**Background**

An integrator fits out practice rooms for golf clubs and shops. For each site it wants a self-service putting trainer kiosk: the player holds the putter lightly while the machine moves it through a correct stroke, and a touchscreen and headphones lead the lesson.

**Goals**

- Hold an 880 mm putter of 0.6 kg, its shaft tapering from 14.7 mm at the grip to 9.5 mm. Changing it takes no tools.
- Swing it at least 20° each way, at up to 80°/s.
- Set the swing plane under power from 9° to 16° off upright, and the swing radius over 200 mm with the sole on the turf.
- Turn the putter within the swing plane by 8° each way under power; set its lie by 8° each way by hand.
- Leave the player's view of ball and putter head open.

**Constraints**

- Indoors, 50 machines a year.
- Hands load the club with 30 N. A player may lean on the club or push the screen with 150 N, and stands on the turf with 1,200 N.
- Footprint within 1.6 × 1.2 m, apart from the swinging club; step up to the turf at most 50 mm; mass at most 140 kg.
- 230 V mains, 850 W. The site's 15-inch touchscreen has a VESA 100 mount.
- Emergency stops to ISO 13850, within reach of player and instructor. No part may drop or swing when power fails.
- The integrator must reach the electrics with hand tools, wherever the machine has stopped and without power.
- Build cost at most €11,000, with moulds and forms at most €8,000 in all.
- The maker is a small machine-building shop with two fitters. It has no moulding presses, and its machining is done in small batches.

# The design

## What the stroke asks for

A putting stroke is an arc in a leaning plane. Plane and radius are set before a lesson; swing, radius correction and putter turn run together during it. That makes five powered axes and one hand-set joint. Three loads size them: 30 N from the hands in use, 150 N of misuse on club or screen, and the machine's own weight leaning forward.

## Choosing how to carry the club

| Choice | Alternative | Why it loses | Chosen |
|---|---|---|---|
| Arc | Straight rail | At a holding radius of 784 mm, ±20° needs 536 mm of travel, 47 mm of lift and 40° of turning, all coordinated | A pendulum: one hinge makes the arc |
| Arc | Six-axis robot | Would take much of the €11,000 | Same |
| Tilt | Worm gear on the pivot | 0.1° of play moves the swing axis, 1,200 mm away, by 2 mm | Screw jack 100 mm from the pivot, kept loaded by gravity |
| Putter turn | Motor on the carriage | 1.55 kg at 670 mm adds 0.7 kg m² and a cable that travels 460 mm | Second lead screw, motor at the top |
| Club arm | Aluminium | Hides the ball | Clear acrylic |
| Covers | Injection moulding | One mould of this size breaks the €8,000 limit | Vacuum forming |

A telescoping post stands near the rear of the deck, with the electrics round its foot, so no separate cabinet adds to the footprint. The deck is 1,390 × 1,016 mm and narrows toward the player.

## A deck low enough to step on

A frame would use up the 50 mm step. Instead, 25 mm plywood stands on twelve 5 mm feet, and the 10 mm turf ends 40 mm above the floor. Feet are 340 mm apart at most: 1,200 × 340 / 4 on a strip 300 mm wide gives 3.3 MPa. Two 6 × 80 mm screws go through the front trim into the floor; they come in the box with their plugs.

## Tilt and height: screws that hold without power

Fully raised and leaned 18°, the upper machine pulls forward with an estimated 215 N m. The drive is sized for 280 N m. At 18° the jack's lever is 94.5 mm, so the screw carries 3.0 kN. A Tr16×2 screw at a friction of 0.15 then needs 4.4 N m; the gearmotor gives 5.5. Its lead angle of 2.4° makes it self-locking. Bracket and nut both hang on trunnions, so the screw carries thrust alone.

The height screw is also Tr16×2. An estimated 37 kg weighs 363 N; with friction in the guides the drive is sized for 600 N, which takes 0.9 N m of the motor's 1.5.

The inner tube is 60 × 80 × 4 mm, the outer 80 × 100 × 4 mm. Twelve acetal pads at two levels 200 mm apart are screwed in until play is gone. At full height 236 mm of tube still overlaps. Even the full 215 N m on the inner tube's 19,900 mm³ gives only 11 MPa, where 6063-T6 yields at about 170, so aluminium is enough; steel would add about 12 kg.

With the 880 mm putter on the turf at 9°, the head can sink 90 mm and rise 142 mm while the carriage moves the other way. That gives 230 mm of radius. The rest of the 508 mm stroke lifts the club clear and serves longer putters.

## Swing: one belt, one brake

At 25° the pendulum asks an estimated 25 N m. Hands at the lower end of the grip, up to 0.69 m below the axis, add 30 × 0.69 = 21 N m. The motor's 23 N m through 22 and 48 teeth gives 50 N m at its peak, and the drive is rated for 40. The ends of the arc use that peak and leave little to accelerate with. The belt then pulls 50 / 0.061 = 820 N of its 1,100. Nothing in this axis locks itself, so the motor has a spring brake: 1.3 × 20 × 48/22 = 57 N m at the shaft. At 28° a steel pin meets urethane sleeves.

## Carriage and putter turn

Four V rollers run on hardened tracks along the pendulum's side walls. Carriage, arm and club weigh about 45 N and the hands add 30 N; the drive is set to 200 N. Its 12×4 screw needs about 0.3 N m from a 2 N m stepper. A screw this steep can run back without power, so this stepper and the putter turn's have spring brakes of 1 N m; 200 N on the nut put at most 200 × 4 / (2π) = 127 N mm on them.

The second screw's nut slides in a fork 60 mm from the holder shaft. The difference between the two nuts turns the shaft. Hands at the grip's top act 227 mm above this axis, 30 × 0.227 = 6.8 N m, against 10 N m rated. The rated 10 N m put 167 N on the nut.

## Holding the club without hiding the ball

The arm is 60 × 25 mm cast acrylic, annealed after bending and drilling. A 150 N lean acts 387 mm beyond the clevis: 58,000 / 6,250 = 9 MPa. That is low because acrylic crazes well below its breaking stress. Epoxy beds its root, and steel sleeves take the bolts' pull.

A 32 mm ball clamped by a hand lever sets the lie. It should hold about 25 N m, an estimate that rests on dry friction of 0.2. Beyond that it slips, which spares its 14 mm neck. A rubber V and a leaf spring under a knob hold shafts of 11.5 to 15.4 mm, so the tapered shaft needs no adapters.

## Making fifty a year

| Pieces | Material | Process and what it asks |
|---|---|---|
| Deck, trim | Plywood, oak | Routed; mitred lengths |
| Base plate, pivot angles | Steel S235 | Laser-cut; sawn angle, reamed in one set-up |
| Posts | Aluminium 6063-T6 | Sawn tube, drilled in jigs |
| Brackets, plates, head block | Aluminium 6061-T6 | Milled, from two faces where possible |
| Clevis, ball socket | Aluminium 7075-T6 | Milled |
| Shafts, hub, stop pin | 42CrMo4 (holder shaft), C45 | Turned; bearing seats ground |
| Covers | ABS, 3 mm | Vacuum-formed: draft, round edges, routed openings; the base cover is routed in two |
| Hood | PA12 | Sintered, no tool |
| Duct, panels, flags | Sheet steel, aluminium | Laser-cut and folded |

Motors, drives, screws, bearings, tracks, pulleys, screen and safety relay are bought.

## Cables and stops

Cables slacken at the tilt pin, climb a duct behind the post, hang in a chain on each side, and cross to the pendulum near the swing axis, where they move least. The screen hangs on an 8 mm steel arm. A push at its outer edge bends the arm with 150 × 368 / 533 = 104 MPa.

One stop button faces the player low on the post, another sits on the head. With the head down, about 40 mm remains above the base, so safety edges guard its underside and a pad the pendulum's chin. Any of them makes the controller brake all axes; 0.5 s later the relay cuts torque and the 48 V supply.

## Assembly and service

The post is built on the bench with both screw drives. Pin and trunnions line up its angles before these are bolted down. Then come the remaining electrics, swing head, pendulum, covers and arm. Six screws in the back panel free the base cover's two halves, which come off sideways while the post stays in place. A strip glued to the near half lies behind the seam at the front.

## Check against the brief

- Putter and tool-free change: met. View: met by the clear arm.
- Swing: met, ±25°. Speed: set to 90°/s, to be tested under load.
- Plane: met, 8° to 18°. Radius: met, 230 mm at 9°, more when leaned further.
- Putter turn: met, ±10°, except in the last 11 mm of the carriage's travel, which leaves 230 − 11 = 219 mm of radius. Lie: ±10°, met at a plane of 9°; missed at 16°, where restoring the shaft's lean takes 7° and leaves 3° one way. The ball must swing 7 + 8 = 15° that way; room at the jaws and the arm's tip has to be worked out.
- 30 N: met by the carriage and the putter turn. The swing needs 46 N m at 25°, above its rated 40 and just under its peak of 50: to be tested. Before release the effective torque over a whole stroke has to be worked out; if it passes 40, the gearmotor must grow.
- 150 N on the club: arm met at 9 MPa; cast acrylic breaks at about 70, and even lasting loads are usually allowed 10. A push along the putt overcomes the swing's 57 N m brake. At the grip's top a push or lean loads the ball with 150 × 0.344 = 52 N m against 25, so it slips at about 25 / 0.344 = 73 N; when and how far is to be tested. Until it slips, a push along the putt puts about 73 × 0.227 / 0.06 = 280 N on the turn nut, whose drive is limited to 20 / 0.06 = 330 N. Holding the club against it at 25° takes 25 + 150 × 0.69 = 129 N m, which would put 2,100 N on the belt; will the buyer let the club give way, in its lie and as far as the swing's stops?
- 150 N on the screen: mount met at 104 MPa, or about 120 with the twist of a push at the lower corner, against S235's yield of 235. With the head fully raised, a push at the screen's top edge tips the machine with 150 × 1.72 = 258 N m, which 122 kg resists only if its centre lies 0.22 m ahead of the rear edge. That sum leaves no margin, so two floor screws hold the front trim down, 1.37 m ahead of the rear edge. Tipping met: even if the machine weighed nothing, the two would share 258 / 1.37 = 188 N, and a nylon plug in concrete holds some 500 N.
- 1,200 N on the turf: met, 3.3 MPa where plywood bears 20 or more.
- Footprint: met, 1.39 × 1.02 m. Step: met, 40 mm.
- Mass: estimated at 122 kg, to be weighed.
- Mains: the supplies are rated 750 + 100 = 850 W at their outputs, so with their losses they would draw more at full load. A limit on the drives' current has to be worked out; the draw is to be measured. VESA 100: met.
- Emergency stops: missed for the player. Both buttons have the mushroom head that ISO 13850 asks for and a plain 16 mm button lacks, but the one on the post sits only 290 mm above the floor, below hand height. The instructor's, on the far side of the head, stands 1.2 to 1.7 m up. Reach is to be tested. The player needs a button at hand height, where that test proves its reach; its place and mounting have to be worked out. The model that follows has neither this button nor the ball's wider swing; both hold up its release.
- Holding without power: met. Tilt and height lock themselves, and the swing has its brake. The carriage's 12×4 screws don't lock, so both their steppers have spring brakes, which hold 1 N m against 0.13.
- Access: met. A cover in one piece would have to slide off forward, and at 16° with the head fully down its crest would catch on the pendulum's chin. So it is split down the middle, at the cost of a seam, and its halves come off sideways with the club in place. Fully down, head and pendulum come no nearer than 380 mm to the axis of the crest, whose radius is 332 mm, so the halves pass 48 mm beneath them. The six screws are reached from behind.
- Cost: not costed, neither the build nor the forms; both need quotes before release, and the two fitters' hours for fifty a year an estimate. Formed covers, sawn tube and bought drives serve it.

Accepted trade-offs: a new belt means taking off pendulum, hub and lid; the lie clamp must stay free of grease; and the headphones must be charged overnight, on a charger that comes in the box. They are cordless because a lead would lie on the turf, where it could trip the player.

design.py (build123d, millimetres) builds the pieces and their assembly, and ends with product, the parts list, where each made piece names the folder of its shop programs. Its other words: bodies: what moves as one, the first standing still; joins: how the copies of a body hold; joints: a tree, each at 0 in the pose drawn; stops: copies that meet at the end of a range; loops: pins that close a linkage; couples: gears, screws, belts and cables; cables: drawn only; order: each copy with the way it comes from, and how far; show: about six seconds of the product at work; bends: pressed aside as the other moves; carries: the load of its use; yearly: how many are made in a year; spec: the ratings, loads, sizes and flows of such a product; drives: what moves each axis; tools: tool points with their payload. Part 1 of 5:

FILE: design.py
"""Golf putting kiosk: a tilting, telescoping post swings a pendulum whose carriage moves the player's putter."""

import functools
import math

from build123d import *


MIN, MID, MAX = Align.MIN, Align.CENTER, Align.MAX
FRONT, BACK, NEAR, FAR, DOWN, UP = (-1, 0, 0), (1, 0, 0), (0, -1, 0), (0, 1, 0), (0, 0, -1), (0, 0, 1)
SIDES = (-1, 1)
PITCH = {3: 0.5, 4: 0.7, 5: 0.8, 6: 1, 8: 1.25, 10: 1.5}
CLEAR = {3: 3.4, 4: 4.5, 5: 5.5, 6: 6.6, 8: 9, 10: 11}
HEAD = {3: 5.5, 4: 7, 5: 8.5, 6: 10, 8: 13, 10: 16}
COUNTERBORE = {5: 9.5, 6: 11}
KEY_HIGH, KEY_SUNK = {5: 5, 8: 7}, {5: 3, 8: 4}  # DIN 6885 keys, by their width
LEAD_IN = 0.5
SLIP, GRIP = 0.04, 0.01  # off a shaft that slides; on a k5 bearing seat


def sin(angle):
    return math.sin(math.radians(angle))


def cos(angle):
    return math.cos(math.radians(angle))


def tan(angle):
    return math.tan(math.radians(angle))


def on(at, way, x=None):
    """A place with its z along way."""
    return Plane(at, x_dir=x, z_dir=way).location


def corners(a, b):
    return [(i * a, j * b) for i in SIDES for j in SIDES]


# x runs from the player to the machine, y along the putt. In the post's frame u is backward, v is y and w is up the post.

# Deck
DECK_FRONT, DECK_KNEE, DECK_REAR = -965, -192, 425
DECK_NARROW, DECK_WIDE = 427, 508
DECK_TOP, DECK_THICK = 30, 25
TRIM_WIDE, TRIM_LIP, TRIM_ROUND = 44, 12, 3
FLOOR_SCREWS = [(DECK_NARROW + y, TRIM_WIDE / 2) for y in (-300, 300)]  # along the front trim
TURF_THICK, TURF_INSET, TURF_REAR, TURF_CORNER = 10, 46, 412, 20
TURF_TOP = DECK_TOP + TURF_THICK
FOOT_D, FOOT_HIGH = 40, DECK_TOP - DECK_THICK
FEET = [(x, y) for x in (-820, -480, -140, 200) for y in (-290, 0, 290)]

# Base plate and pivot
PLATE_X, PLATE_HALF, PLATE_THICK = (40, 362), 405, 12
PLATE_TOP = DECK_TOP + PLATE_THICK
DECK_BOLTS = [(x, side * y) for x, y in ((75, 70), (178, 388), (340, 382), (340, 128)) for side in SIDES]
PIN_X, PIN_Z, PIN_D, PIN_LONG = 306, 90, 20, 156
BUSH_D, BUSH_LONG = 25, 104
ANGLE_HIGH, ANGLE_FOOT, ANGLE_WALL, ANGLE_X, ANGLE_Y = 80, 60, 8, (166, 346), 52.2
ANGLE_BOLT_X, ANGLE_BOLT_Y = (186, 232, 280, 326), 90
TRUNNION_D, TRUNNION_LONG, TRUNNION_BUSH = 12, 10, (12, 14, 8)

# Axes
TILT, TILT_RANGE = 9, (8, 18)  # forward from upright
LIFT_DOWN, LIFT_STROKE = 90, 508  # the head sinks as far as the base lets it, so that the carriage can rise for a short swing radius
LIFT_UP, LIFT_LIMIT, LIFT_OVER = LIFT_STROKE - LIFT_DOWN, 3, 6  # so far past each end of the stroke a limit switch opens, and a buffer is met
SWING_W, SWING_RANGE, SWING_STOP, SWING_OVER = 1200, 25, 28, 3  # a stop is met, and gives so much further
HOLDER_W, HOLDER_TRAVEL, TURN_RANGE, LIE_RANGE = 672, (530, 990), 10, 10
POST = Pos(PIN_X, 0, PIN_Z) * Rot(0, -TILT, 0)
SWING = POST * Pos(0, 0, SWING_W)
HOLDER = POST * Pos(0, 0, HOLDER_W)

# Base cover
SHELL_WALL, COVER_DRAFT, COVER_BLEND = 3, 3, 4
PLINTH_HALF, PLINTH_FRONT, PLINTH_BOW, PLINTH_REAR, PLINTH_TOP = 452, -38, 2600, 380, 88
PANEL_HALF, PANEL_TOP = 180, 134
HUMP_AXIS_X, HUMP_AXIS_Z, HUMP_R, HUMP_CROWN, HUMP_REAR = 325, 68, 326, 4800, 370
HUMP_HALF, HUMP_SIDE_R, HUMP_SIDE_Z, HUMP_RIDGE, HUMP_EDGE = 438, 900, 10, 18, 14
STEP_HALF, STEP_R, STEP_EDGE = 122, 332, 7
TRAY_X, TRAY_Y, TRAY_SIZE, TRAY_FLOOR, TRAY_DRAFT = 276, 239, (82, 170), 362, 20
GAP_SLANT, GAP_ENDS, GAP_HALF, GAP_FLOOR, GAP_CORNER = 40, (-221, 230), 67, 200, 8  # the opening that the band fills
GAP = Pos(PIN_X, 0, PIN_Z) * Rot(0, -GAP_SLANT, 0)
MOUTH_EDGE, MOUTH_X = [(408, 20), (408, 96), (345, 325), (GAP_HALF, 325), (GAP_HALF, 420)], 335  # the back is cut out round what the back panel carries
MOUTH_OUTLINE = MOUTH_EDGE + [(-y, z) for y, z in MOUTH_EDGE[::-1]]
COVER_SEAM, SEAM_STRIP_WIDE, SEAM_STRIP_Z = 2, 30, (44, 110)  # the seam is as wide as the router's cutter
COVER_NUTS, COVER_NUT = [(side * y, z) for side in SIDES for y, z in ((386, 215), (320, 336), (110, 336))], (16, 5)
REAR_WALL = Pos(HUMP_REAR, 0, PLINTH_TOP) * Rot(0, -COVER_DRAFT, 0)

# Band and stop button
BAND_R, BAND_HALF, BAND_EDGE, BAND_DRAFT, BAND_SPAN = 317, 59, 8, 3, (-89, 18)
BAND_CHORD = BAND_R * cos((BAND_SPAN[1] - BAND_SPAN[0]) / 2)
BAND_LEAN = sum(BAND_SPAN) / 2 + TILT
BAND = POST * Rot(0, BAND_LEAN, 0)
BAND_HOLE_U, BAND_HOLE_HALF, BAND_HOLE_CORNER = (-42, 56), 53.5, 3.5
BAND_SCREW_X, BAND_SCREW_Z = (95, 140), 245
FORMED_OVER = 0.4  # room for the formed sheet, which comes out thicker at the button
BAND_SPOT_D, BAND_SPOT_DEEP = 9.5, 0.7  # spot faces in the drafted sides, square to the screws
BAND_SEAT = BAND_HALF + (BAND_R - BAND_SCREW_Z) * tan(BAND_DRAFT) - BAND_SPOT_DEEP
BUTTON_ANGLE, BUTTON_D = -15.5, 16
BUTTON = Rot(0, BUTTON_ANGLE, 0) * Pos(0, 0, BAND_R + FORMED_OVER / 2)
BAR = BAND * BUTTON * Pos(0, 0, -SHELL_WALL - FORMED_OVER)  # the button sits in a bar, on two steel arms from the post
BAR_WIDE, BAR_THICK, BAR_LAND, BAR_STEP, BAR_WEB, BAR_POCKET, BAR_SCREWS = 40, 15, 22, 1, 4, 28, [(-11, -8), (11, -8)]
BRACE_THICK, BRACE_HALF, BRACE_W, BRACE_SCREWS = 3, 30, (130, 225), [(u, w) for u in (-20, 20) for w in (140, 215)]
HOOD_R, HOOD_HALF, HOOD_X, HOOD_Z, HOOD_SKIRT = BAND_R + 6, 72, (341, 424), (322, 342, 388), 396  # the band's tail runs in it, and its brim stays 25 behind the post
HOOD_SCREWS = [(-50, 332), (50, 332)]

# Electrics under the base cover
SHEET, SHEET_BEND = 2, 2
DRIVE_SIZE, DRIVE_AT, DRIVE_EARS = (104, 34, 76), [(252, -145 - 50 * k) for k in range(5)], 57
COMPUTER_SIZE, COMPUTER_AT, COMPUTER_EARS = (110, 150, 50), (110, -215), (40, 81)
CONTROLLER_SIZE, CONTROLLER_AT, CONTROLLER_EARS = (180, 110, 40), (170, 215), (96, 40)
LOGIC_SIZE, LOGIC_AT, LOGIC_EARS = (130, 70, 36), (125, 348), 71
CONTACTOR_SIZE, CONTACTOR_AT, CONTACTOR_EARS = (50, 45, 70), (260, 345), 31
RELAY_SIZE, RELAY_AT, RELAY_EARS = (45, 100, 50), (76, 0), 56
EAR_THICK = 3
SUPPLY_SIZE, SUPPLY_HOLES = (250, 127, 41), (90, 40)
SHELF_AT, SHELF_LONG, SHELF_HALF, SHELF_HIGH, SHELF_FOOT, SHELF_HOLES = (190, 215), 256, 69, 60, 92, (83, 105)
SHELF_PATH = [(-SHELF_FOOT, SHEET / 2), (-SHELF_HALF, SHEET / 2), (-SHELF_HALF, SHELF_HIGH - SHEET / 2),
              (SHELF_HALF, SHELF_HIGH - SHEET / 2), (SHELF_HALF, SHEET / 2), (SHELF_FOOT, SHEET / 2)]
PANEL_EDGE, PANEL_TOE, PANEL_NOTCH, PANEL_HOLES = [(406.5, 170), (362, 345)], 328, (348, 116), [(342, y) for y in (-330, -170, 170, 330)]
PANEL_PATH = [(PANEL_TOE, PLATE_TOP + SHEET / 2), *((HUMP_REAR + SHEET / 2 - (z - PLINTH_TOP) * tan(COVER_DRAFT), z) for z in (PLATE_TOP + SHEET / 2, PANEL_EDGE[1][1]))]
INLET_AT, INLET_CUT, INLET_DEEP = (300, 162), (28, 48), 40  # IEC 60320 C14 inlet with switch and fuse
FAN_AT, FAN_VENTS, OUTLET_AT, OUTLET_VENTS, VENT_LONG = (-250, 162), 7, (228, 162), 10, 60
RESET_AT = (150, 270)
FAN_SIZE, FAN_THICK, FAN_HOLES, VENT_WIDE, VENT_PITCH = 80, 25, 35.75, 5, 9
BOARD_AT, BOARD_SIZE, BOARD_THICK, BOARD_HOLES, BOARD_LIFT = (110, -355), (110, 76), 1.6, (50, 33), 10
BOARD_PLUGS = {**{k: (-28 + 14 * k, 30) for k in range(5)}, "controller": (-46, 0), "supply": (-30, -30), "relay": (4, -30), "fan": (30, -30)}
EARTH_AT, EARTH_STUD_AT, EARTH_STUD_D, CLINCH_D = (300, 390), (334, 98), 5, 5.4

# Post
TUBE_WALL = 4
OUTER_SIZE, OUTER_CORNER, OUTER_W = (80, 100), 5, (-30, 1012)
INNER_SIZE, INNER_CORNER, INNER_W = (60, 80), 3, (358, 1155)
PLUG_ROOM = 0.8  # what plugs into the raw tube is screwed against one wall, and stands clear of the other three
PLUG = (INNER_SIZE[0] - 2 * TUBE_WALL - PLUG_ROOM, INNER_SIZE[1] - 2 * TUBE_WALL - PLUG_ROOM)
PAD_D, PAD_PITCH, PAD_TIP, PAD_LONG, PAD_LEVELS, PAD_APART = 20, 1.5, (17, 3.5), 9.95, (795, 995), 22
PAD_NUT, PAD_ACCESS_D = (PAD_D, 24, 3), 34
PAD_KEY = (5, 3, 4)  # two holes for a pin spanner
DUCT_THICK, DUCT_U, DUCT_W, DUCT_SCREWS = 1.5, (-38, 52), (235, 940), [(-20, 920), (20, 920)]
DUCT_HALF = OUTER_SIZE[1] / 2 + DUCT_THICK
DUCT_PATH = [(DUCT_U[0], DUCT_THICK / 2 - DUCT_HALF), (DUCT_U[1] + DUCT_THICK / 2, DUCT_THICK / 2 - DUCT_HALF),
             (DUCT_U[1] + DUCT_THICK / 2, DUCT_HALF - DUCT_THICK / 2), (DUCT_U[0], DUCT_HALF - DUCT_THICK / 2)]
TIE_HOLES, TIE_D = [(16 * k, 990) for k in range(-2, 3)], 4.5  # the cables are tied at the duct's mouth
CHAIN_V, CHAIN_LOOP_W = 72, 757  # a cable chain hangs on each side of the post
CHAIN_END, CHAIN_WALL, CHAIN_HOLES, CHAIN_END_W = (34, 30, 26), 4, 8, (825, 985)  # its ends, on the lid and on the duct's ears
EAR_HALF, EAR_NECK, EAR_TOP = CHAIN_V + CHAIN_END[0] / 2 + 1, 40, CHAIN_END_W[1] + CHAIN_END[1] / 2
EDGING_LONG, EDGING_LEG, EDGING_WALL = 96, 5, 0.8  # edge strips keep the cables off the duct's two cut ends
LIFT_CABLE_W, LIFT_WINDOW_D, ACCESS_D = 62, 44, 15  # fingers reach the lift motor's plug through the window
GREASE_W, GREASE_D = 420, 16  # the lift nut's nipple stands behind this hole with the head 70 up
MAGNET, MAGNET_SUNK, MAGNET_V, MAGNET_W = (6, 10), 0.5, -32, 420  # in the inner post's back; it opens two reed switches in the duct
REED_SIZE, REED_FLANGE, REED_HOLES, REED_REACH = (23, 7, 6), 3, [(-7, 7), (7, 7)], 22  # a switch opens when the magnet has come so near its middle
REEDS = [on((OUTER_SIZE[0] / 2, MAGNET_V, MAGNET_W + end + side * (LIFT_LIMIT + REED_REACH)), BACK, UP) for side, end in zip(SIDES, (-LIFT_DOWN, LIFT_UP))]

# Tilt and lift drives: z runs from the screw to its motor
BIG_LEAD, BIG_SCREW_D = 2, 16  # Tr16x2: at a lead angle of 2.4 degrees it locks itself, greased and shaken
TILT_U, TILT_BRACKET_W, TILT_SCREW_LONG, TILT_PIVOT_Z = -100, 68, 74, 32
LIFT_BRACKET_W, LIFT_SCREW_LONG = 232, 594
TILT_DRIVE = POST * Pos(TILT_U, 0, TILT_BRACKET_W)
LIFT_DRIVE = POST * Pos(0, 0, LIFT_BRACKET_W) * Rot(180, 0, 0)
YOKE_REACH, LIFT_REACH = -TILT_U - OUTER_SIZE[0] / 2, OUTER_SIZE[0] / 2 - TUBE_WALL
YOKE = TILT_DRIVE * Pos(0, 0, TILT_PIVOT_Z)
YOKE_BACK, YOKE_NOSE, YOKE_HIGH, YOKE_CORNER, YOKE_BOLTS, TRUNNION_GAP = 20, 14, 68, 8.5, corners(26, 24), 1.7
YOKE_PLATE = (88, 80, 6)
BRACKET_HALF, BRACKET_HIGH, BRACKET_BORE = 34, 66, 27
BRACKET_WINDOWS, BRACKET_WINDOW_D = (30, 52), 20  # over the coupling's two clamp screws
BRACKET_BOLTS = [(side * 24, z) for side in SIDES for z in (20, 44)]
THRUST = (12, 32, 15.9)  # double-row angular contact bearing 3201
RETAINER_HALF, RETAINER_THICK, RETAINER_HOLES = 26, 3, 19
NEMA_SIDE, NEMA_HOLES, NEMA_PILOT = 57, 47.14 / 2, 38.1  # NEMA 23
GEARMOTOR_FLANGE, GEARMOTOR_LONG, GEARMOTOR_SHAFT = 8, 136, (10, 23)
BIG_COUPLING, BIG_COUPLING_Z, BIG_END = (25, 32), 26, 41
BIG_NUT_FLANGE, BIG_NUT_BODY, BIG_NUT_HOLES = (42, 8), (24, 22), 11.7
SEAT_THICK, BRIDGE_SIZE = 24, (48, 2 * (ANGLE_Y - TRUNNION_GAP))
BRIDGE = POST * Pos(TILT_U, 0, -TILT_U * tan(TILT))
NUT_PLATE_SCREW_U, NUT_PLATE_FLANGE, COUPLER_ROOM = 14, 4, 18  # a grease gun's coupler is 14 across
NUT_PLATE_W, NUT_END_W = (INNER_W[0] - NUT_PLATE_FLANGE + w for w in (SEAT_THICK / 2, BIG_NUT_BODY[1]))
LOW_BUFFER, HIGH_BUFFER = (20, 40, 15), (17, 24, 14)  # the nut's flange lands on the one; the other rides on the nut, up to the collar
COLLAR_W = NUT_END_W + HIGH_BUFFER[2] + LIFT_UP + LIFT_OVER

# Home gates and flags
GATE_HOLES, GATE_BASE = 10, 3
FLAG_THICK, FLAG_BEND, FLAG_HOLE_X, FLAG_HOLE_Y, FLAG_HALF = 1.5, 1.5, 11, 6, 12
FLAG_PATH, FLAG_BLADE = [(16, FLAG_THICK / 2), (0, FLAG_THICK / 2), (0, 20)], (44, 5)
LIFT_FLAG_PATH, LIFT_FLAG_BLADE = [(16, FLAG_THICK / 2), (0, FLAG_THICK / 2), (0, 30)], (66, 16.5)
SWING_FLAG_PATH, SWING_FLAG_HOLE = [(11, FLAG_THICK / 2), (0, FLAG_THICK / 2), (0, 11.5)], 6.5
TILT_FLAG_V = -14  # beside the way to the tilt nut's nipple, which points forward
TILT_FLAG = on((-BRIDGE_SIZE[0] / 2, TILT_FLAG_V, 0), FRONT, NEAR)
TILT_GATE = on((-BRACKET_HALF, TILT_FLAG_V, 13), FRONT, FAR)
LIFT_FLAG = on((-8, -INNER_SIZE[1] / 2, 1125), NEAR, FRONT)
LIFT_GATE = on((-8, -OUTER_SIZE[1] / 2, 974), NEAR, BACK)

# Rear shell
SEAM_U, REAR_DEEP, LID_DEEP, REAR_HALF, REAR_W, REAR_CORNER, REAR_DRAFT = -56, 130, 17, 102, (448, 1360), 26, 3
REAR_EDGE, LID_EDGE, SEAM_GAP = 14, 12, 0.4
REAR_INSIDE, LID_INSIDE = SEAM_U + REAR_DEEP - SHELL_WALL, SEAM_U - LID_DEEP + SHELL_WALL
NOTCH_HALF, NOTCH_U = 55, 57
SHELL_POSTS, SHELL_POST_D = [(-76, 475), (76, 475)], 12
LID_SCREWS, LID_BORE = [(-78, -44), (0, 128), (80, -76), (72, 124)], 44
REAR_SCREWS = [(0, -35), (0, 35)]
GROMMET_AT, GROMMET_HOLE, GROMMET_BORE, CARD_AT = (20, 1180), 26, 11, (2, 1264)
REAR_VENTS, REAR_VENT_D = [(16 * i, 1284 + 16 * j) for i in range(-4, 5) for j in range(3)], 8  # behind the swing motor
READER_AT, READER_HOLE = (5, 950), 8  # a card and its hand pass 200 under the stop button
MUSHROOM_AT, MUSHROOM_D = (0, 1225), 22  # a second stop button, at hand height on the far side
SOLE = Pos(SEAM_U, 0, REAR_W[0]) * Rot(0, -REAR_DRAFT, 0)
EDGE_X, EDGE_V, EDGE_WIDE, EDGE_THICK = (4, 109), 65.5, 19, 5  # safety edges under the shell stop the head on a hand
EDGE_LEADS, EDGE_HOLE = [(98, -EDGE_V), (98, EDGE_V), (14, EDGE_V)], 4.5

# Swing head, from the swing axis
BLOCK_U, BLOCK_HALF, BLOCK_W, SPIGOT_LONG = (-30, REAR_INSIDE), 40, (INNER_W[1] - SWING_W, 42), 55
BLOCK_BOLTS, BLOCK_LIP, BLOCK_CORNER = corners(30, 30), 44, 4
SPIGOT_BOLTS = [(side * 22, w) for side in SIDES for w in (-88, -60)]
SWING_BEARING, SWING_BEARING_U = (25, 52, 15), (-30, 50)  # 6205
HEAD_PLATE_U, HEAD_PLATE_BORE = (-40, -30), 46
HEAD_PLATE_OUTLINE = [(-88, -53), (48, -53), (48, -86), (90, -86), (96, -30), (96, 30), (82, 134), (-14, 140), (-14, 64), (-88, 64)]
BELT_PITCH, BELT_WIDE, BELT_BACK, BELT_SINK, BELT_TOOTH = 8, 25, 2.2, 0.69, (2.5, 0.9)  # 8MGT, 536 long
PULLEY_TEETH, PINION_TEETH, PULLEY_U, BELT_CENTRES, BELT_LEAN = 48, 22, (-68, -41), 123.6, 29
PINION_AT = (-BELT_CENTRES * sin(BELT_LEAN), BELT_CENTRES * cos(BELT_LEAN))
SERVO_SIDE, SERVO_HOLES, SERVO_PILOT, SERVO_SHAFT, TENSION = 60, 24.75, 50, (14, 37), 3
SLIDE_HALF, SLIDE_WING, SLIDE_STEPS, SLIDE_BOLTS, JACK_SCREW_V = 33, (6, 46, 66), (67, 77), [(v, 56) for v in (-78, -42, -4)], -16
SWING_NOSE, SWING_COLLAR, SWING_END_U, SWING_KEY, SWING_KEY_U = 24, 31, -103.5, (8, 56), -71
SWING_SPACER = (25.1, 32, SWING_BEARING_U[0] - PULLEY_U[1])
HUB_FLANGE, HUB_BOSS, HUB_PILOT, HUB_BOLTS = (76, 20), 40, 40, corners(24, 14)
HUB_SLIT, HUB_CLAMP_W, HUB_NOTCH = 2, -27, (12, -19.5)
STOP_R, STOP_PIN_D, STOP_PIN_FOOT, STOP_PIN_U, ARC_SLOT = 76, 14, (20, 18), -58, 22
BUFFER_D, BUFFER_LONG = 16, 28
STOP_POST_R, STOP_POST_D, STOP_SLEEVE_D = 80, 16, 28  # the sleeves stop the pendulum from full speed
BUFFER_ANGLE = SWING_STOP + math.degrees(math.acos((STOP_R**2 + STOP_POST_R**2 - (STOP_PIN_D + STOP_SLEEVE_D) ** 2 / 4) / (2 * STOP_R * STOP_POST_R)))
STOP_POSTS = [(STOP_POST_R * cos(BUFFER_ANGLE), side * STOP_POST_R * sin(BUFFER_ANGLE)) for side in SIDES]
SWING_GATE = on((HEAD_PLATE_U[0], STOP_R + SWING_FLAG_HOLE, 0), FRONT, FAR)
SWING_FLAG = on((STOP_PIN_U, STOP_R + SWING_FLAG_HOLE, 0), BACK, NEAR)

# Green shell and its backing
GREEN_RIM, GREEN_W, GREEN_HALF, GREEN_DRAFT = -111, (433, 1367), 118, 5
FACE_DEEP, FACE_APEX, FACE_R, FACE_CROWN = 122, 1010, 7000, 240
CHIN_ARCH, BROW_ARCH, CHIN_R, BROW_R, GREEN_EDGE = 220, 330, 34, 95, 24
SLOT_W, SLOT_WIDE, BEAD_WIDE, BEAD_HIGH, BEAD_EDGE = (485, 1025), 27, 68, 7, 5.5
BACKING_DEEP, BACKING_DRAFT, BACKING_EDGE, BACKING_BORE, BACKING_PASS = 18, 4, 8, 80, 22
GUARD_R, GUARD_HIGH, GUARD_EDGE = 92, 15, 4  # a boss on the backing keeps fingers out of the lid's arc slot
SEAL_THICK, SEAL_HALF, SEAL_OVER = 1.5, 19.5, 1  # a brush strip on each side of the slot
GREEN_SCREW_W, GREEN_SCREW_DEEP = (560, 1055, 1206), 11
LUG_THICK, LUG_V = 12, 99
CHIN_PAD_X, CHIN_PAD_ARC, CHIN_PAD_THICK, CHIN_LEAD_X = (-3, -60), 36, 4, -17  # a safety pad under the chin

# Pendulum frame
WEB_U, WEB_HALF, WEB_EAR, WEB_W = (-104, GREEN_RIM + BACKING_DEEP - SHELL_WALL), 97, 106, (476, 1244)
WEB_WINDOWS, WEB_WINDOW_HALF = ((505, 725), (755, 985)), 68
WEB_PASS, WEB_GROMMET_BORE = 24, 20  # the pendulum's five cables pass the web in a grommet
WALL_SIZE, WALL_V, WALL_W = (60, 10), 84, (484, 1160)
WALL_U = WEB_U[0] - WALL_SIZE[0] / 2
WALL_SCREW_W, WALL_END_U, WALL_HOLE_W, WALL_HOLE_D = [510 + 125 * k for k in range(6)], 12, [540 + 50 * k for k in range(12)], 25
TRACK_W, TRACK_THICK, TRACK_EDGE, TRACK_SCREW_W = (486, 1130), 8, 66, [508 + 150 * k for k in range(5)]
TRACK_U = WEB_U[0] - WALL_SIZE[0] - TRACK_THICK / 2
CROSS_THICK, BEARING_PLATE_W, BEARING_PLATE_SIZE = 12, 1108, (54, 156)
BEARING_PLATE_SCREW_V, MOTOR_PLATE_SCREW_V, CABLE_NOTCH = (-36, -22, 22, 36), (-28, 28), (18, 28)
LEVER, SMALL_SCREW_D, SMALL_LEAD = 60, 12, 4  # the two lead screws stand one lever to each side of the holder shaft
SCREW_BEARING, SCREW_LIP, FOOT_FLOAT = (8, 22, 7), 18, 0.5  # 608
KEEPER_SIZE, KEEPER_HOLES, KEEPER_BORE = (44, 28), 17, 19
MOTOR_W = WALL_W[1] + CROSS_THICK
STEPPER_FLANGE, STEPPER_LONG, STEPPER_SHAFT, STEPPER_BRAKE = 5, 96, (8, 24), (50, 40)
SMALL_COUPLING, SMALL_COUPLING_W, SMALL_END = (20, 26), 1133, (6, 1145)
SMALL_NUT_FLANGE, SMALL_NUT_BODY, SMALL_NUT_HOLES = (34, 22, 5), (18, 23), 12.5
SMALL_NUT_SEAT = SMALL_NUT_BODY[0] + 0.6  # each nut floats in it, and is screwed tight with the carriage run up
TOP_BUFFER, MOTOR_PASS = (WALL_U - 8, -6), 22
CARRIAGE_GATE = on((WEB_U[0], 36, 1088), FRONT, FAR)

# Carriage, from the holder axis
ROLLER_D, ROLLER_WIDE, ROLLER_ROOT, ROLLER_STUD, ROLLER_W = 30.7, 11.1, 25.4, 8, (-24, 106)
ROLLER_V = TRACK_EDGE - ROLLER_ROOT / 2 - 0.02
SUPPORT_U, SUPPORT_HALF, SUPPORT_W, SUPPORT_WINDOW = (-189, -177), 68, (-42, 120), (42, 66, 44)
CAP_FLAT, HOUSING_FLAT, SUPPORT_NOTCH = -22, -24, (30, -30)  # cut back, so that all three stop 25 short of the slot's lower end
CROSSPIECE_W, CROSSPIECE_U, CROSSPIECE_HALF, CROSSPIECE_NECK = (73, 88), (-156, -120), 77, 40
CROSSPIECE_SCREW_V, DOWEL_V, DOWEL_D, DOWEL_EASED, FREE_HOLE = 16, 32, 4, 4.1, 16
CARRIAGE_FLAG = on((-155, 36, CROSSPIECE_W[1]), UP, NEAR)
HOLDER_BEARING, HOLDER_BEARING_U = (20, 42, 12), (-201, -170)  # 6004
HOUSING_D, HOUSING_FLANGE, HOUSING_LIP, HOUSING_END_U, CAP_THICK = 52, 76, 35, -155, 3
HOUSING_BOLTS = [(side * v, w) for side in SIDES for v, w in ((29, -13), (22.5, 22.5))]
HOLDER_NOSE, HOLDER_COLLAR, HOLDER_KEY = 16, 25, (5, 28)
FORK_U, FORK_V, FORK_HALF, FORK_GAP, FORK_THROAT, FORK_SLOT_END = (-154, -114), (-73, 34), 15, 27.4, -34, -44
FORK_SLIT, FORK_SCREW_V = 2, 20
TURN_STOPS, TURN_STOP = [(-138, -30), (-138, 30)], (10, 50)  # the fork meets them at 13 degrees, before any flag is touched
SHOE_SIZE, SHOE_FLANGE, SHOE_PIN = (14, 12, 6.2), (18, 1.5), 6
CARRIER_SIZE, CARRIER_PIN_LONG, CARRIER_FLAG_U = (24, 33, 24), 7.5, 7
CARRIER = HOLDER * Pos(WALL_U, -LEVER, 0)
TURN_FLAG_OUTLINE = [(-11, -5), (11, -5), (11, 22), (23, 22), (23, 55), (-2, 55), (-11, 5)]
TURN_GATE = on((WEB_U[0], CARRIER_SIZE[1] / 2 + FLAG_THICK / 2 - LEVER, 1032), FRONT, FAR)

# Clear arm, ball joint and club
CLEVIS_U, CLEVIS_HUB, CLEVIS_TOP, CLEVIS_FLOOR, CLEVIS_END, CLEVIS_CORNER = (-321, -245), (34, 16), 18, 8, 8, 5.5
CHEEK_THICK, CHEEK_TOP, BED, ARM_CAP_THICK = 4, 10, 0.1, 5
CLEVIS_SCREWS, ARM_U = [(-250.5, 12.5), (-260.5, 12.5)], CLEVIS_U[1] - CLEVIS_HUB[0]  # put in from the far side
ARM_WIDE, ARM_THICK, ARM_R, ARM_DROP, ARM_ROOT, ARM_TIP, ARM_CORNER = 60, 25, 600, 25, 42, 73, 8
ARM_ROOT_BOLTS, ARM_TIP_BOLTS = [(14, -15), (14, 15)], (12, 38)
CHEEK_SCREW_X, CHEEK_DIMPLE, DIMPLE_POINT = (12, 32), (5.5, 3), 1  # two screws in the near cheek keep the arm in place while its bed sets
ARM_BUSH, ARM_WASHER = (6.2, 8, ARM_THICK), (6.4, 12, 1.6)  # bonded steel sleeves keep the bolts' pull off the acrylic
CLEVIS_HALF = ARM_WIDE / 2 + BED + CHEEK_THICK
ARM_KNEE = (ARM_R + ARM_THICK / 2) * tan(ARM_DROP / 2)
ARM_PATH = [(0, 0), (ARM_ROOT + ARM_KNEE, 0), (ARM_ROOT + ARM_KNEE + (ARM_KNEE + ARM_TIP) * cos(ARM_DROP), -(ARM_KNEE + ARM_TIP) * sin(ARM_DROP))]
ARM = HOLDER * on((ARM_U - BED, 0, 0), UP, FRONT)
ARM_END = Pos(ARM_PATH[2][0], 0, ARM_PATH[2][1]) * Rot(0, ARM_DROP, 0)
TIP = ARM * ARM_END
BALL_D, BALL_AT, NECK_D, STUD_REACH = 32, (35, -7), 14, 34
JAW_GAP, JAW_THICK, JAW_R, JAW_SCREW, JAW_LEVER = 14, 14, 18, (14, -12), 63
JAW_HEEL, HEEL_HIGH, JAW_INSTEP, TONGUE = (-44, -36), 1, (3, 13), (48, 14)  # the heel lies so far back that the ball gets 0.72 of the screw's pull
SEAT_ANGLE, SEAT_POCKET, NECK_RELIEF = 60, (24, 10), (12, 4)  # steep seats wedge the ball; their noses are cut back for its neck
SEAT_MOUTH = BALL_D / cos(SEAT_ANGLE / 2) - JAW_GAP * tan(SEAT_ANGLE / 2)
SEAT_DEEP = (SEAT_MOUTH - SEAT_POCKET[0]) / 2 / tan(SEAT_ANGLE / 2)
SHAFT_LEAN = 17
BALL_SEAT = Pos(BALL_AT[0], 0, BALL_AT[1]) * Rot(0, SHAFT_LEAN - ARM_DROP - TILT, 0)
BALL = TIP * BALL_SEAT
CLUB = BALL * Pos(STUD_REACH, 0, 0)
SLEEVE_D, SLEEVE_WALL, SLEEVE_Z, SLEEVE_MOUTH, KNOB_Z = 28, 3, (-152, 86), 16.5, 10
SLEEVE_R, KNOB_BUSH = SLEEVE_D / 2 - SLEEVE_WALL, (6, 10, 6)
CLUB_D, CLUB_TIP, CLUB_Z, GRIP_Z, GRIP_D = 14.7, 9.5, -490, (92, 344), (19, 29)  # a putter shaft with a 0.580 in butt
VEE_ANGLE, VEE_APEX, VEE_FLOOR, VEE_HALF = 120, -10.6, -9.8, 4.5  # the shaft lies in a rubber V
CLAMP_THICK, CLAMP_WIDE, CLAMP_ROOT, CLAMP_KNEE, CLAMP_BEND = 1.5, 7, (-150, -126), -20, 300  # the jaw springs open to 15.9, and closes to 11.5
LINING, LINING_LONG, LINING_SQUEEZE = 1, 40, 0.2
CLUB_TAPER = (CLUB_D - CLUB_TIP) / 2 / (GRIP_Z[0] - CLUB_Z - 20)
HELD_R = CLUB_D / 2 - (GRIP_Z[0] - KNOB_Z) * CLUB_TAPER
HELD_X = VEE_APEX + HELD_R / sin(VEE_ANGLE / 2)
CLAMP_X = HELD_X + HELD_R - LINING_SQUEEZE + LINING
CLAMP_THROW = math.sqrt(SLEEVE_R**2 - CLAMP_WIDE**2 / 4) - CLAMP_THICK - CLAMP_X
CLAMP_PATH = [(CLAMP_X + CLAMP_THICK / 2 + x, z) for x, ends in ((CLAMP_THROW, CLAMP_ROOT), (0, (CLAMP_KNEE, KNOB_Z + LINING_LONG / 2))) for z in ends]
PUTTER = CLUB * Pos(HELD_X, 0, KNOB_Z) * Rot(0, math.degrees(CLUB_TAPER / sin(VEE_ANGLE / 2)), 0) * Pos(0, 0, -KNOB_Z)

# Display and what hangs on it
DISPLAY_SIZE, DISPLAY_RIM, DISPLAY_DEEP, DISPLAY_LEAN, SCREEN_SIZE = (344, 268), 28, 52, 3, (304, 228)
DISPLAY = Pos(163, -284, 1170) * Rot(0, DISPLAY_LEAN, 0)
VESA = corners(50, 50)  # VESA 100, M4
MOUNT_THICK, MOUNT_BEND, MOUNT_SPACER, MOUNT_HALF, MOUNT_TAB, MOUNT_BROW = 8, 10, (12, 30), 44, 62, 6
VESA_SPACER = (8, 10)
MOUNT_U = BLOCK_U[1] + MOUNT_SPACER[1] + MOUNT_THICK / 2
MOUNT_FACE = SWING.inverse() * DISPLAY * Pos(DISPLAY_DEEP + VESA_SPACER[1] + MOUNT_THICK / 2, 0, 0)
MOUNT_TOE = (MOUNT_FACE * Pos(0, 0, -MOUNT_TAB)).position
MOUNT_PATH = [(MOUNT_U, MOUNT_HALF), (MOUNT_U, MOUNT_TOE.Z + (MOUNT_U - MOUNT_TOE.X) / tan(TILT + DISPLAY_LEAN)), (MOUNT_TOE.X, MOUNT_TOE.Z)]
CLIP_THICK, CLIP_BEND = 3, 3
HOOK_WIDE, HOOK_DROP = 36, 16
HOOK = DISPLAY * Pos(0, 50, -DISPLAY_SIZE[1] / 2)
HOOK_BACK, HOOK_LIP = DISPLAY_RIM + CLIP_THICK / 2, -25
HOOK_PATH = [(HOOK_BACK, 30), *((x, x * tan(DISPLAY_LEAN) - HOOK_DROP - CLIP_THICK / 2) for x in (HOOK_BACK, HOOK_LIP)), (HOOK_LIP, 20)]
DISPLAY_CLIP, DISPLAY_CLIP_WIDE, DISPLAY_CLIP_DROP = DISPLAY * Pos(0, -65, -DISPLAY_SIZE[1] / 2), 60, 8
DISPLAY_CLIP_PATH = [HOOK_PATH[0], (HOOK_BACK, -DISPLAY_CLIP_DROP), (0, -DISPLAY_CLIP_DROP)]
PHONES = HOOK * Pos(0, 0, -HOOK_DROP) * Rot(0, -DISPLAY_LEAN, 0) * Pos(5, 0, 0)
CARD_SIZE = (60, 48, 16)
CARD_PATH = [(CLIP_THICK / 2, 44), (CLIP_THICK / 2, -CLIP_THICK / 2), (27, -CLIP_THICK / 2), (27, 14)]
CARD_HALF = CARD_SIZE[0] / 2 + 2


# Features that many pieces share


def block(x, y, z, mode=Mode.ADD):
    with Locations((min(x), min(y), min(z))):
        Box(abs(x[1] - x[0]), abs(y[1] - y[0]), abs(z[1] - z[0]), align=MIN, mode=mode)


def both(half):
    return (-half, half)


def rod(at, way, d, long):
    with Locations(on(at, way)):
        Cylinder(d / 2, long, align=(MID, MID, MIN))


def drill(spots, out, d, deep):
    """Holes that go in from the spots, on a face that looks along out."""
    with Locations(*(on(spot, out) for spot in spots)):
        Cylinder(d / 2, deep, align=(MID, MID, MAX), mode=Mode.SUBTRACT)


def tap(spots, out, d, deep):
    """Blind threads, drilled three pitches deeper."""
    drill(spots, out, d, deep)
    drill(spots, out, d - PITCH[d], deep + 3 * PITCH[d])


def cone(spots, out, mouth, hole):
    """A 90 degree countersink or lead-in."""
    with Locations(*(on(spot, out) for spot in spots)):
        Cone(hole / 2, mouth / 2, (mouth - hole) / 2, align=(MID, MID, MAX), mode=Mode.SUBTRACT)


def seat(spots, out, d, deep):
    drill(spots, out, d, deep)
    cone(spots, out, d + 2 * LEAD_IN, d)


def countersink(spots, out, d, deep):
    drill(spots, out, CLEAR[d], deep)
    cone(spots, out, 2.24 * d, CLEAR[d])


def counterbore(spots, out, d, deep):
    drill(spots, out, CLEAR[d], deep)
    drill(spots, out, COUNTERBORE[d], d + 0.5)


def turned(outline):
    """Revolves (diameter, z) corners about z."""
    with BuildSketch(Plane.XZ) as half:
        Polygon(*((d / 2, z) for d, z in outline), align=None)
    revolve(half.sketch, axis=Axis.Z)


def stepped(*steps):
    """The outside of a shaft from (diameter, from, to) steps that follow one another upward, each end and step chamfered."""
    outline = []
    for k, (d, low, high) in enumerate(steps):
        under, over = steps[k - 1][0] if k else 0, steps[k + 1][0] if k + 1 < len(steps) else 0
        outline += [(d - 2 * LEAD_IN, low), (d, low + LEAD_IN)] if d > under + 3 * LEAD_IN else [(d, low)]
        outline += [(d, high - LEAD_IN), (d - 2 * LEAD_IN, high)] if d > over + 3 * LEAD_IN else [(d, high)]
    return outline


def solid(outline):
    return [(0, outline[0][1]), *outline, (0, outline[-1][1])]


def rounded(outline, r, plane=Plane.XY):
    with BuildSketch(plane) as face:
        Polygon(*outline, align=None)
        if face.face().normal_at().Z < 0:
            Polygon(*outline[::-1], align=None, mode=Mode.REPLACE)
        if r:
            fillet(face.vertices(), r)
    return face.sketch


def strip(path, thick, bend, y):
    """Sheet folded along path (x, z at mid thickness), from y[0] to y[1]."""
    with BuildSketch(Plane.XZ.offset(-y[0])) as edge:
        with BuildLine(mode=Mode.PRIVATE) as middle:
            FilletPolyline(*path, radius=bend + thick / 2)
        line = middle.wire()
        sides = [[e.position_at(k) + e.tangent_at(k).rotate(Axis.Z, 90) * side * thick / 2 for k in (0, 0.5, 1)] for e in line.order_edges() for side in SIDES]
        with BuildLine():
            for start, mid, end in sides:
                if (mid * 2 - start - end).length < 1e-6:
                    Line(start, end)
                else:
                    ThreePointArc(start, mid, end)
            Line(sides[0][0], sides[1][0])
            Line(sides[-2][2], sides[-1][2])
        make_face()
    extrude(edge.sketch, amount=y[1] - y[0], dir=FAR)


def above(body, z):
    """The edges of a body that don't lie in its open bottom."""
    return [e for e in body.edges() if e.bounding_box().max.Z > z + 0.1]


def creases(body):
    """The hollow edges of a body."""
    rims, hollow = [(face, face.edges()) for face in body.faces()], []
    for edge in body.edges():
        at = edge.position_at(0.5)
        ways = [face.normal_at(at) for face, rim in rims if any(edge.is_same(other) for other in rim)]
        if ways[0].get_angle(ways[-1]) > 2 and body.is_inside(at + (ways[0] - ways[-1]).normalized() * 0.5):
            hollow.append(edge)
    return hollow


def at_height(spots, z):
    return [(x, y, z) for x, y in spots]


def at_depth(spots, u):
    return [(u, v, w) for v, w in spots]


def about(centre, spots):
    return [(centre[0] + x, centre[1] + y) for x, y in spots]


def gate_holes(gate):
    return [tuple((gate * Pos(side * GATE_HOLES, 0, 0)).position) for side in SIDES]


def flag_holes(flag):
    return [tuple((flag * Pos(FLAG_HOLE_X, side * FLAG_HOLE_Y, 0)).position) for side in SIDES]


# Deck


def deck_outline(inset):
    """The six corners, counter-clockwise from the near front one."""
    flare = math.degrees(math.atan2(DECK_WIDE - DECK_NARROW, DECK_KNEE - DECK_FRONT))
    half = [(DECK_FRONT + inset, DECK_NARROW - inset * tan(45 - flare / 2)), (DECK_KNEE + inset * tan(flare / 2), DECK_WIDE - inset), (DECK_REAR - inset, DECK_WIDE - inset)]
    return [(x, -y) for x, y in half] + half[::-1]


def trim_place(k):
    start, end = (Vector(deck_outline(0)[(k + i) % 6]) for i in (0, 1))
    return on(start, UP, end - start)


def trim_outline(k, wide):
    spots = [deck_outline(inset)[(k + i) % 6] for inset, i in ((0, 0), (0, 1), (wide, 1), (wide, 0))]
    return [tuple((trim_place(k).inverse() * Pos(spot)).position)[:2] for spot in spots]


def trim(k):
    """One mitred length of edging, with a lip under the deck."""
    with BuildPart() as piece:
        extrude(rounded(trim_outline(k, TRIM_WIDE), 0), amount=DECK_TOP)
        fillet(piece.edges().group_by(Axis.Z)[-1].sort_by(Axis.Y)[0], TRIM_ROUND)
        extrude(rounded(trim_outline(k, TRIM_WIDE + TRIM_LIP), 0), amount=FOOT_HIGH)
    return piece.part


def make_near_flank_trim():
    return trim(0)


def make_near_side_trim():
    return trim(1)


def make_rear_trim():
    return trim(2)


def make_far_side_trim():
    return trim(3)


def make_far_flank_trim():
    return trim(4)


def make_front_trim():
    """Two floor screws, put in on site, keep the machine from tipping when its screen is pushed."""
    with BuildPart() as piece:
        add(trim(5))
        countersink(at_height(FLOOR_SCREWS, DECK_TOP), UP, 6, DECK_TOP)
    return piece.part


def make_deck():
    with BuildPart() as deck:
        extrude(rounded(deck_outline(TRIM_WIDE), 0), amount=DECK_THICK)
        countersink(at_height(DECK_BOLTS, 0), DOWN, 10, DECK_THICK)
    return deck.part


def make_turf():
    with BuildPart() as turf:
        outline = [(TURF_REAR if x > 0 else x, y) for x, y in deck_outline(TURF_INSET)]
        extrude(rounded(outline, TURF_CORNER), amount=TURF_THICK)
        with BuildSketch(), Locations((sum(PLATE_X) / 2, 0)):
            RectangleRounded(PLATE_X[1] - PLATE_X[0] + 4, 2 * PLATE_HALF + 4, 10)
        extrude(amount=TURF_THICK, mode=Mode.SUBTRACT)
    return turf.part


# Base

ANGLE_BOLTS = [(x, side * ANGLE_BOLT_Y) for side in SIDES for x in ANGLE_BOLT_X]
DRIVE_SCREWS = [(x + side * DRIVE_EARS, y) for x, y in DRIVE_AT for side in SIDES]
CASE_SCREWS = [*about(COMPUTER_AT, corners(*COMPUTER_EARS)), *about(CONTROLLER_AT, corners(*CONTROLLER_EARS)),
               *about(LOGIC_AT, [(side * LOGIC_EARS, 0) for side in SIDES]), *about(CONTACTOR_AT, [(side * CONTACTOR_EARS, 0) for side in SIDES]),
               *about(RELAY_AT, [(0, side * RELAY_EARS) for side in SIDES])]
SHEET_SCREWS = [*about(SHELF_AT, corners(*SHELF_HOLES[::-1])), *PANEL_HOLES]
BOARD_SCREWS = about(BOARD_AT, corners(*BOARD_HOLES))


def behind(spot, out=0):
    """A place at (y, z) on the cover's rear wall, or out from it: z looks backward, y up."""
    return REAR_WALL * on((out, spot[0], (spot[1] - PLINTH_TOP) / cos(COVER_DRAFT)), BACK, FAR)


COVER_SCREWS = [behind(spot, SHEET) for spot in COVER_NUTS]


def make_base_plate():
    with BuildPart() as plate:
        with BuildSketch(), Locations((sum(PLATE_X) / 2, 0)):
            RectangleRounded(PLATE_X[1] - PLATE_X[0], 2 * PLATE_HALF, 10)
        extrude(amount=PLATE_THICK)
        for spots, d in ((DECK_BOLTS + ANGLE_BOLTS, 10), ([EARTH_AT], 5), (DRIVE_SCREWS + CASE_SCREWS + SHEET_SCREWS, 4), (BOARD_SCREWS, 3)):
            drill(at_height(spots, PLATE_THICK), UP, d, PLATE_THICK)
    return plate.part


def pivot_angle(side):
    """Angle iron with its heel on the x axis; it carries the post's pin and a trunnion of the nut bridge."""
    high = PIN_Z - PLATE_TOP
    with BuildPart() as angle:
        block(ANGLE_X, (0, ANGLE_WALL), (0, ANGLE_HIGH))
        block(ANGLE_X, (0, ANGLE_FOOT), (0, ANGLE_WALL))
        for x, d in ((PIN_X, PIN_D), (BRIDGE.position.X, TRUNNION_BUSH[1])):
            seat([(x, ANGLE_WALL, high)], FAR, d, ANGLE_WALL)
        drill([(x, ANGLE_BOLT_Y - ANGLE_Y, ANGLE_WALL) for x in ANGLE_BOLT_X], UP, CLEAR[10], ANGLE_WALL)
        if side < 0:
            mirror(about=Plane.YZ, mode=Mode.REPLACE)
    return angle.part


def make_far_pivot_angle():
    return pivot_angle(1)


def make_near_pivot_angle():
    return pivot_angle(-1)


PIN_OUTLINE = stepped((PIN_D - SLIP, -PIN_LONG / 2, PIN_LONG / 2))
BUSH_OUTLINE = stepped((BUSH_D + 0.05, -BUSH_LONG / 2, BUSH_LONG / 2))


def make_pivot_pin():
    with BuildPart() as pin:
        turned(solid(PIN_OUTLINE))
    return pin.part


def make_pivot_bush():
    # its bore is reamed once more after it is pressed into the post
    with BuildPart() as bush:
        turned(solid(BUSH_OUTLINE))
        seat([(0, 0, BUSH_LONG / 2)], UP, PIN_D, BUSH_LONG)
    return bush.part


def make_supply_shelf():
    with BuildPart() as shelf:
        strip(SHELF_PATH, SHEET, SHEET_BEND, both(SHELF_LONG / 2))
        drill(at_height(corners(*SHELF_HOLES), SHEET), UP, CLEAR[4], SHEET)
        drill(at_height(corners(*SUPPLY_HOLES[::-1]), SHELF_HIGH), UP, CLEAR[4], SHEET)
    return shelf.part


def make_back_panel():
    """Stays on the base plate with all that is wired to it; the cover is screwed to it."""
    (half, knee), (top_half, top) = PANEL_EDGE
    with BuildPart() as panel:
        strip(PANEL_PATH, SHEET, SHEET_BEND, both(half))
        block((PANEL_TOE, PANEL_NOTCH[0]), both(PANEL_NOTCH[1]), (PLATE_TOP, PLATE_TOP + SHEET), Mode.SUBTRACT)
        drill(at_height(PANEL_HOLES, PLATE_TOP + SHEET), UP, CLEAR[4], SHEET)
        with BuildSketch(Plane(behind((0, PLINTH_TOP)))):
            flat = lambda spots: [(y, (z - PLINTH_TOP) / cos(COVER_DRAFT)) for y, z in spots]
            for side in SIDES:
                add(rounded(flat([(side * half, knee), (side * top_half, top + 1), (side * half, top + 1)]), 0))
            for spots, d in ((COVER_NUTS, CLEAR[4]), (about(FAN_AT, corners(FAN_HOLES, FAN_HOLES)), CLEAR[4]), (HOOD_SCREWS, CLINCH_D),
                             ([EARTH_STUD_AT], EARTH_STUD_D), ([RESET_AT], BUTTON_D + 0.2)):
                with Locations(*flat(spots)):
                    Circle(d / 2)
            for at, count in ((FAN_AT, FAN_VENTS), (OUTLET_AT, OUTLET_VENTS)):
                with Locations(*flat([at])), GridLocations(VENT_PITCH, 0, count, 1):
                    SlotOverall(VENT_LONG, VENT_WIDE, rotation=90)
            with Locations(*flat([INLET_AT])):
                RectangleRounded(*INLET_CUT, 1)
        extrude(amount=SHEET + 1, both=True, mode=Mode.SUBTRACT)
    return panel.part


def hood_body(t, outline):
    with BuildPart() as body:
        with Locations(Location((PIN_X, 0, PIN_Z), (90, 0, 0))):
            Cylinder(HOOD_R - t, 2 * (HOOD_HALF - t), rotation=(0, 0, -90))
        fillet(body.edges().filter_by(GeomType.CIRCLE), BAND_EDGE - t)
        extrude(rounded(outline, 0, Plane.XZ), amount=2 * HOOD_HALF, both=True, mode=Mode.INTERSECT)
    return body.part

def make_hood():
    """Covers the band's tail, which reaches 14 under its brim at full tilt; a flange holds it to the back panel."""
    (front, rear), (foot, knee, tail), top = HOOD_X, HOOD_Z, PIN_Z + HOOD_R + 1
    wall = lambda z, out: tuple(behind((0, z), SHEET + out).position)[::2]
    with BuildPart() as hood:
        add(hood_body(0, [(front, top), (front, HOOD_SKIRT), wall(tail, 0), wall(foot, 0), wall(foot, SHELL_WALL), wall(knee, SHELL_WALL), (rear, tail), (rear, top)]))
        floor = [(x - SHELL_WALL, z + SHELL_WALL / 2) for x, z in (wall(knee, SHELL_WALL), (rear, tail))]
        add(hood_body(SHELL_WALL, [(front - 1, top), (front - 1, floor[0][1]), *floor, (floor[1][0], top)]), mode=Mode.SUBTRACT)
        with Locations(*(behind(spot, SHEET) for spot in HOOD_SCREWS)):
            Cylinder(CLEAR[4] / 2, 4 * SHELL_WALL, mode=Mode.SUBTRACT)
    return hood.part


def make_interface_board():
    with BuildPart() as board:
        with BuildSketch():
            Rectangle(*BOARD_SIZE)
            with Locations(*corners(*BOARD_HOLES)):
                Circle(1.6, mode=Mode.SUBTRACT)
        extrude(amount=BOARD_THICK)
    return board.part


# The formed shells: each body is built twice, as its skin (t = 0) and as its forming tool (t = the wall).


def rear_plane(x):
    return Plane((x, 0, PLINTH_TOP), z_dir=(-cos(COVER_DRAFT), 0, -sin(COVER_DRAFT)))


def hump_body(t):
    with BuildPart() as hump:
        with BuildSketch(Plane.XY.offset(HUMP_AXIS_Z)):
            with Locations((HUMP_AXIS_X - HUMP_R + HUMP_CROWN, 0)):
                Circle(HUMP_CROWN - t)
            with Locations((HUMP_AXIS_X, 0)):
                Rectangle(400, 1000, align=(MAX, MID), mode=Mode.INTERSECT)
        revolve(axis=Axis((HUMP_AXIS_X, 0, HUMP_AXIS_Z), FAR), revolution_arc=180)
        with BuildSketch(Plane.YZ):
            for side, mode in ((1, Mode.ADD), (-1, Mode.INTERSECT)):
                with Locations((side * (HUMP_HALF - HUMP_SIDE_R), HUMP_SIDE_Z)):
                    Circle(HUMP_SIDE_R - t, mode=mode)
        extrude(amount=500, both=True, mode=Mode.INTERSECT)
        split(bisect_by=rear_plane(HUMP_REAR - t))
        fillet(max(hump.edges(), key=lambda e: e.center().Z), HUMP_RIDGE - t)
        fillet([e for e in above(hump, HUMP_AXIS_Z) if abs(e.center().Y) > 300], HUMP_EDGE - t)
        for side in SIDES:
            grow = t * tan(45 - TRAY_DRAFT / 2)
            with BuildSketch(Plane.XY.offset(TRAY_FLOOR - t)), Locations((TRAY_X, side * TRAY_Y)):
                RectangleRounded(TRAY_SIZE[0] + 2 * grow, TRAY_SIZE[1] + 2 * grow, 38 + grow)
            extrude(amount=50, taper=-TRAY_DRAFT, mode=Mode.SUBTRACT)
        fillet([e for face in hump.faces() for rim in face.inner_wires() for e in rim.edges()], 7 - t)
    return hump.part


def step_body(t):
    foot = HUMP_AXIS_Z + 2
    with BuildPart() as step:
        with Locations(Location((HUMP_AXIS_X, 0, HUMP_AXIS_Z), (90, 0, 0))):
            Cylinder(STEP_R - t, 2 * (STEP_HALF - t), rotation=(0, 0, -90))
        split(bisect_by=Plane.XY.offset(foot))
        split(bisect_by=rear_plane(HUMP_REAR - 4 - t))
        fillet(max(step.edges(), key=lambda e: e.center().Z), 30 - t)
        fillet([e for e in above(step, foot) if abs(e.center().Y) > 100], STEP_EDGE - t)
    return step.part


def plinth_body(t, front, top, half, rear, corner, edge):
    foot, lean = TURF_TOP - 2 * t, tan(COVER_DRAFT)
    with BuildPart() as plinth:
        with Locations((front + PLINTH_BOW, 0, foot)):
            Cone(PLINTH_BOW - t + (TURF_TOP - foot) * lean, PLINTH_BOW - t - (top - t - TURF_TOP) * lean, top - t - foot, align=(MID, MID, MIN))
        for at, way in (((rear - t, 0), (-1, 0)), ((0, half - t), (0, -1)), ((0, t - half), (0, 1))):
            split(bisect_by=Plane((*at, TURF_TOP), z_dir=(*way, -lean)))
        fillet([e for e in plinth.edges() if e.bounding_box().size.Z > 10], corner - t)
        fillet(plinth.faces().sort_by(Axis.Z)[-1].edges(), edge - t)
    return plinth.part


def name_panel_body(t):
    return plinth_body(t, PLINTH_FRONT - 1.5, PANEL_TOP, PANEL_HALF, 100, 18, 13)


@functools.cache
def base_body(t):
    with BuildPart() as base:
        add(hump_body(t))
        add(step_body(t))
        add(plinth_body(t, PLINTH_FRONT, PLINTH_TOP, PLINTH_HALF, PLINTH_REAR, 16, 10))
        add(name_panel_body(t))
        fillet(creases(base.part), COVER_BLEND + t)
    return base.part


@functools.cache
def formed_cover():
    with BuildPart() as cover:
        add(base_body(0))
        add(base_body(SHELL_WALL), mode=Mode.SUBTRACT)
        with BuildSketch(Plane(GAP).offset(GAP_FLOOR)), Locations((sum(GAP_ENDS) / 2, 0)):
            RectangleRounded(GAP_ENDS[1] - GAP_ENDS[0], 2 * GAP_HALF, GAP_CORNER)
        extrude(amount=BAND_R, mode=Mode.SUBTRACT)
        extrude(rounded(MOUTH_OUTLINE, GAP_CORNER, Plane.YZ.offset(MOUTH_X)), amount=PLINTH_REAR - MOUTH_X + 1, mode=Mode.SUBTRACT)
        with Locations(*COVER_SCREWS):
            Cylinder(CLEAR[4] / 2, 4 * SHELL_WALL, mode=Mode.SUBTRACT)
    return cover.part


def cover_half(side):
    """The formed cover is routed in two, so that its halves come off sideways under the pendulum."""
    with BuildPart() as half:
        add(formed_cover())
        split(bisect_by=Plane((0, side * COVER_SEAM / 2, 0), z_dir=(0, side, 0)))
    return half.part


def make_near_base_cover():
    return cover_half(-1)


def make_far_base_cover():
    return cover_half(1)


def make_seam_strip():
    """Lies behind the seam in the name panel, glued to the near half."""
    with BuildPart() as piece:
        add(name_panel_body(SHELL_WALL))
        add(name_panel_body(2 * SHELL_WALL), mode=Mode.SUBTRACT)
        block((PLINTH_FRONT - 2, PLINTH_FRONT + 20), both(SEAM_STRIP_WIDE / 2), SEAM_STRIP_Z, Mode.INTERSECT)
    return piece.part


@functools.cache
def band_body(t):
    """Round the tilt pin, so that it keeps the cover shut as the post leans: its nose stays behind the name panel, its tail in the hood."""
    with BuildPart() as band:
        with Locations(Rot(90, 0, 0)):
            Cylinder(BAND_R - t, 2 * BAND_HALF + 20, rotation=(0, 0, -90))
        split(bisect_by=Plane.XY.offset(BAND_CHORD - 2 * t))
        for side in SIDES:
            split(bisect_by=Plane((0, side * (BAND_HALF - t), BAND_R), z_dir=(0, -side, -tan(BAND_DRAFT))))
        fillet(above(band, BAND_CHORD - 2 * t), BAND_EDGE - t)
    return band.part


def make_band():
    with BuildPart() as band:
        add(band_body(0))
        add(band_body(SHELL_WALL), mode=Mode.SUBTRACT)
        block(both(math.sqrt(BAND_R**2 - BAND_CHORD**2) - SHELL_WALL), both(2 * BAND_HALF), (0, 2 * BAND_R), Mode.INTERSECT)
        with BuildSketch(Plane(Rot(0, -BAND_LEAN, 0)).offset(BAND_R - 20)), Locations((sum(BAND_HOLE_U) / 2, 0)):
            RectangleRounded(BAND_HOLE_U[1] - BAND_HOLE_U[0], 2 * BAND_HOLE_HALF, BAND_HOLE_CORNER)
        extrude(amount=30, mode=Mode.SUBTRACT)
        with Locations(BUTTON):
            Cylinder(BUTTON_D / 2 + 0.1, 4 * SHELL_WALL, mode=Mode.SUBTRACT)
        drill([(x, 2 * BAND_HALF, BAND_SCREW_Z) for x in BAND_SCREW_X], FAR, CLEAR[4], 4 * BAND_HALF)
        for side in SIDES:
            drill([(x, side * (BAND_SEAT + SHELL_WALL), BAND_SCREW_Z) for x in BAND_SCREW_X], (0, side, 0), BAND_SPOT_D, SHELL_WALL)
    return band.part
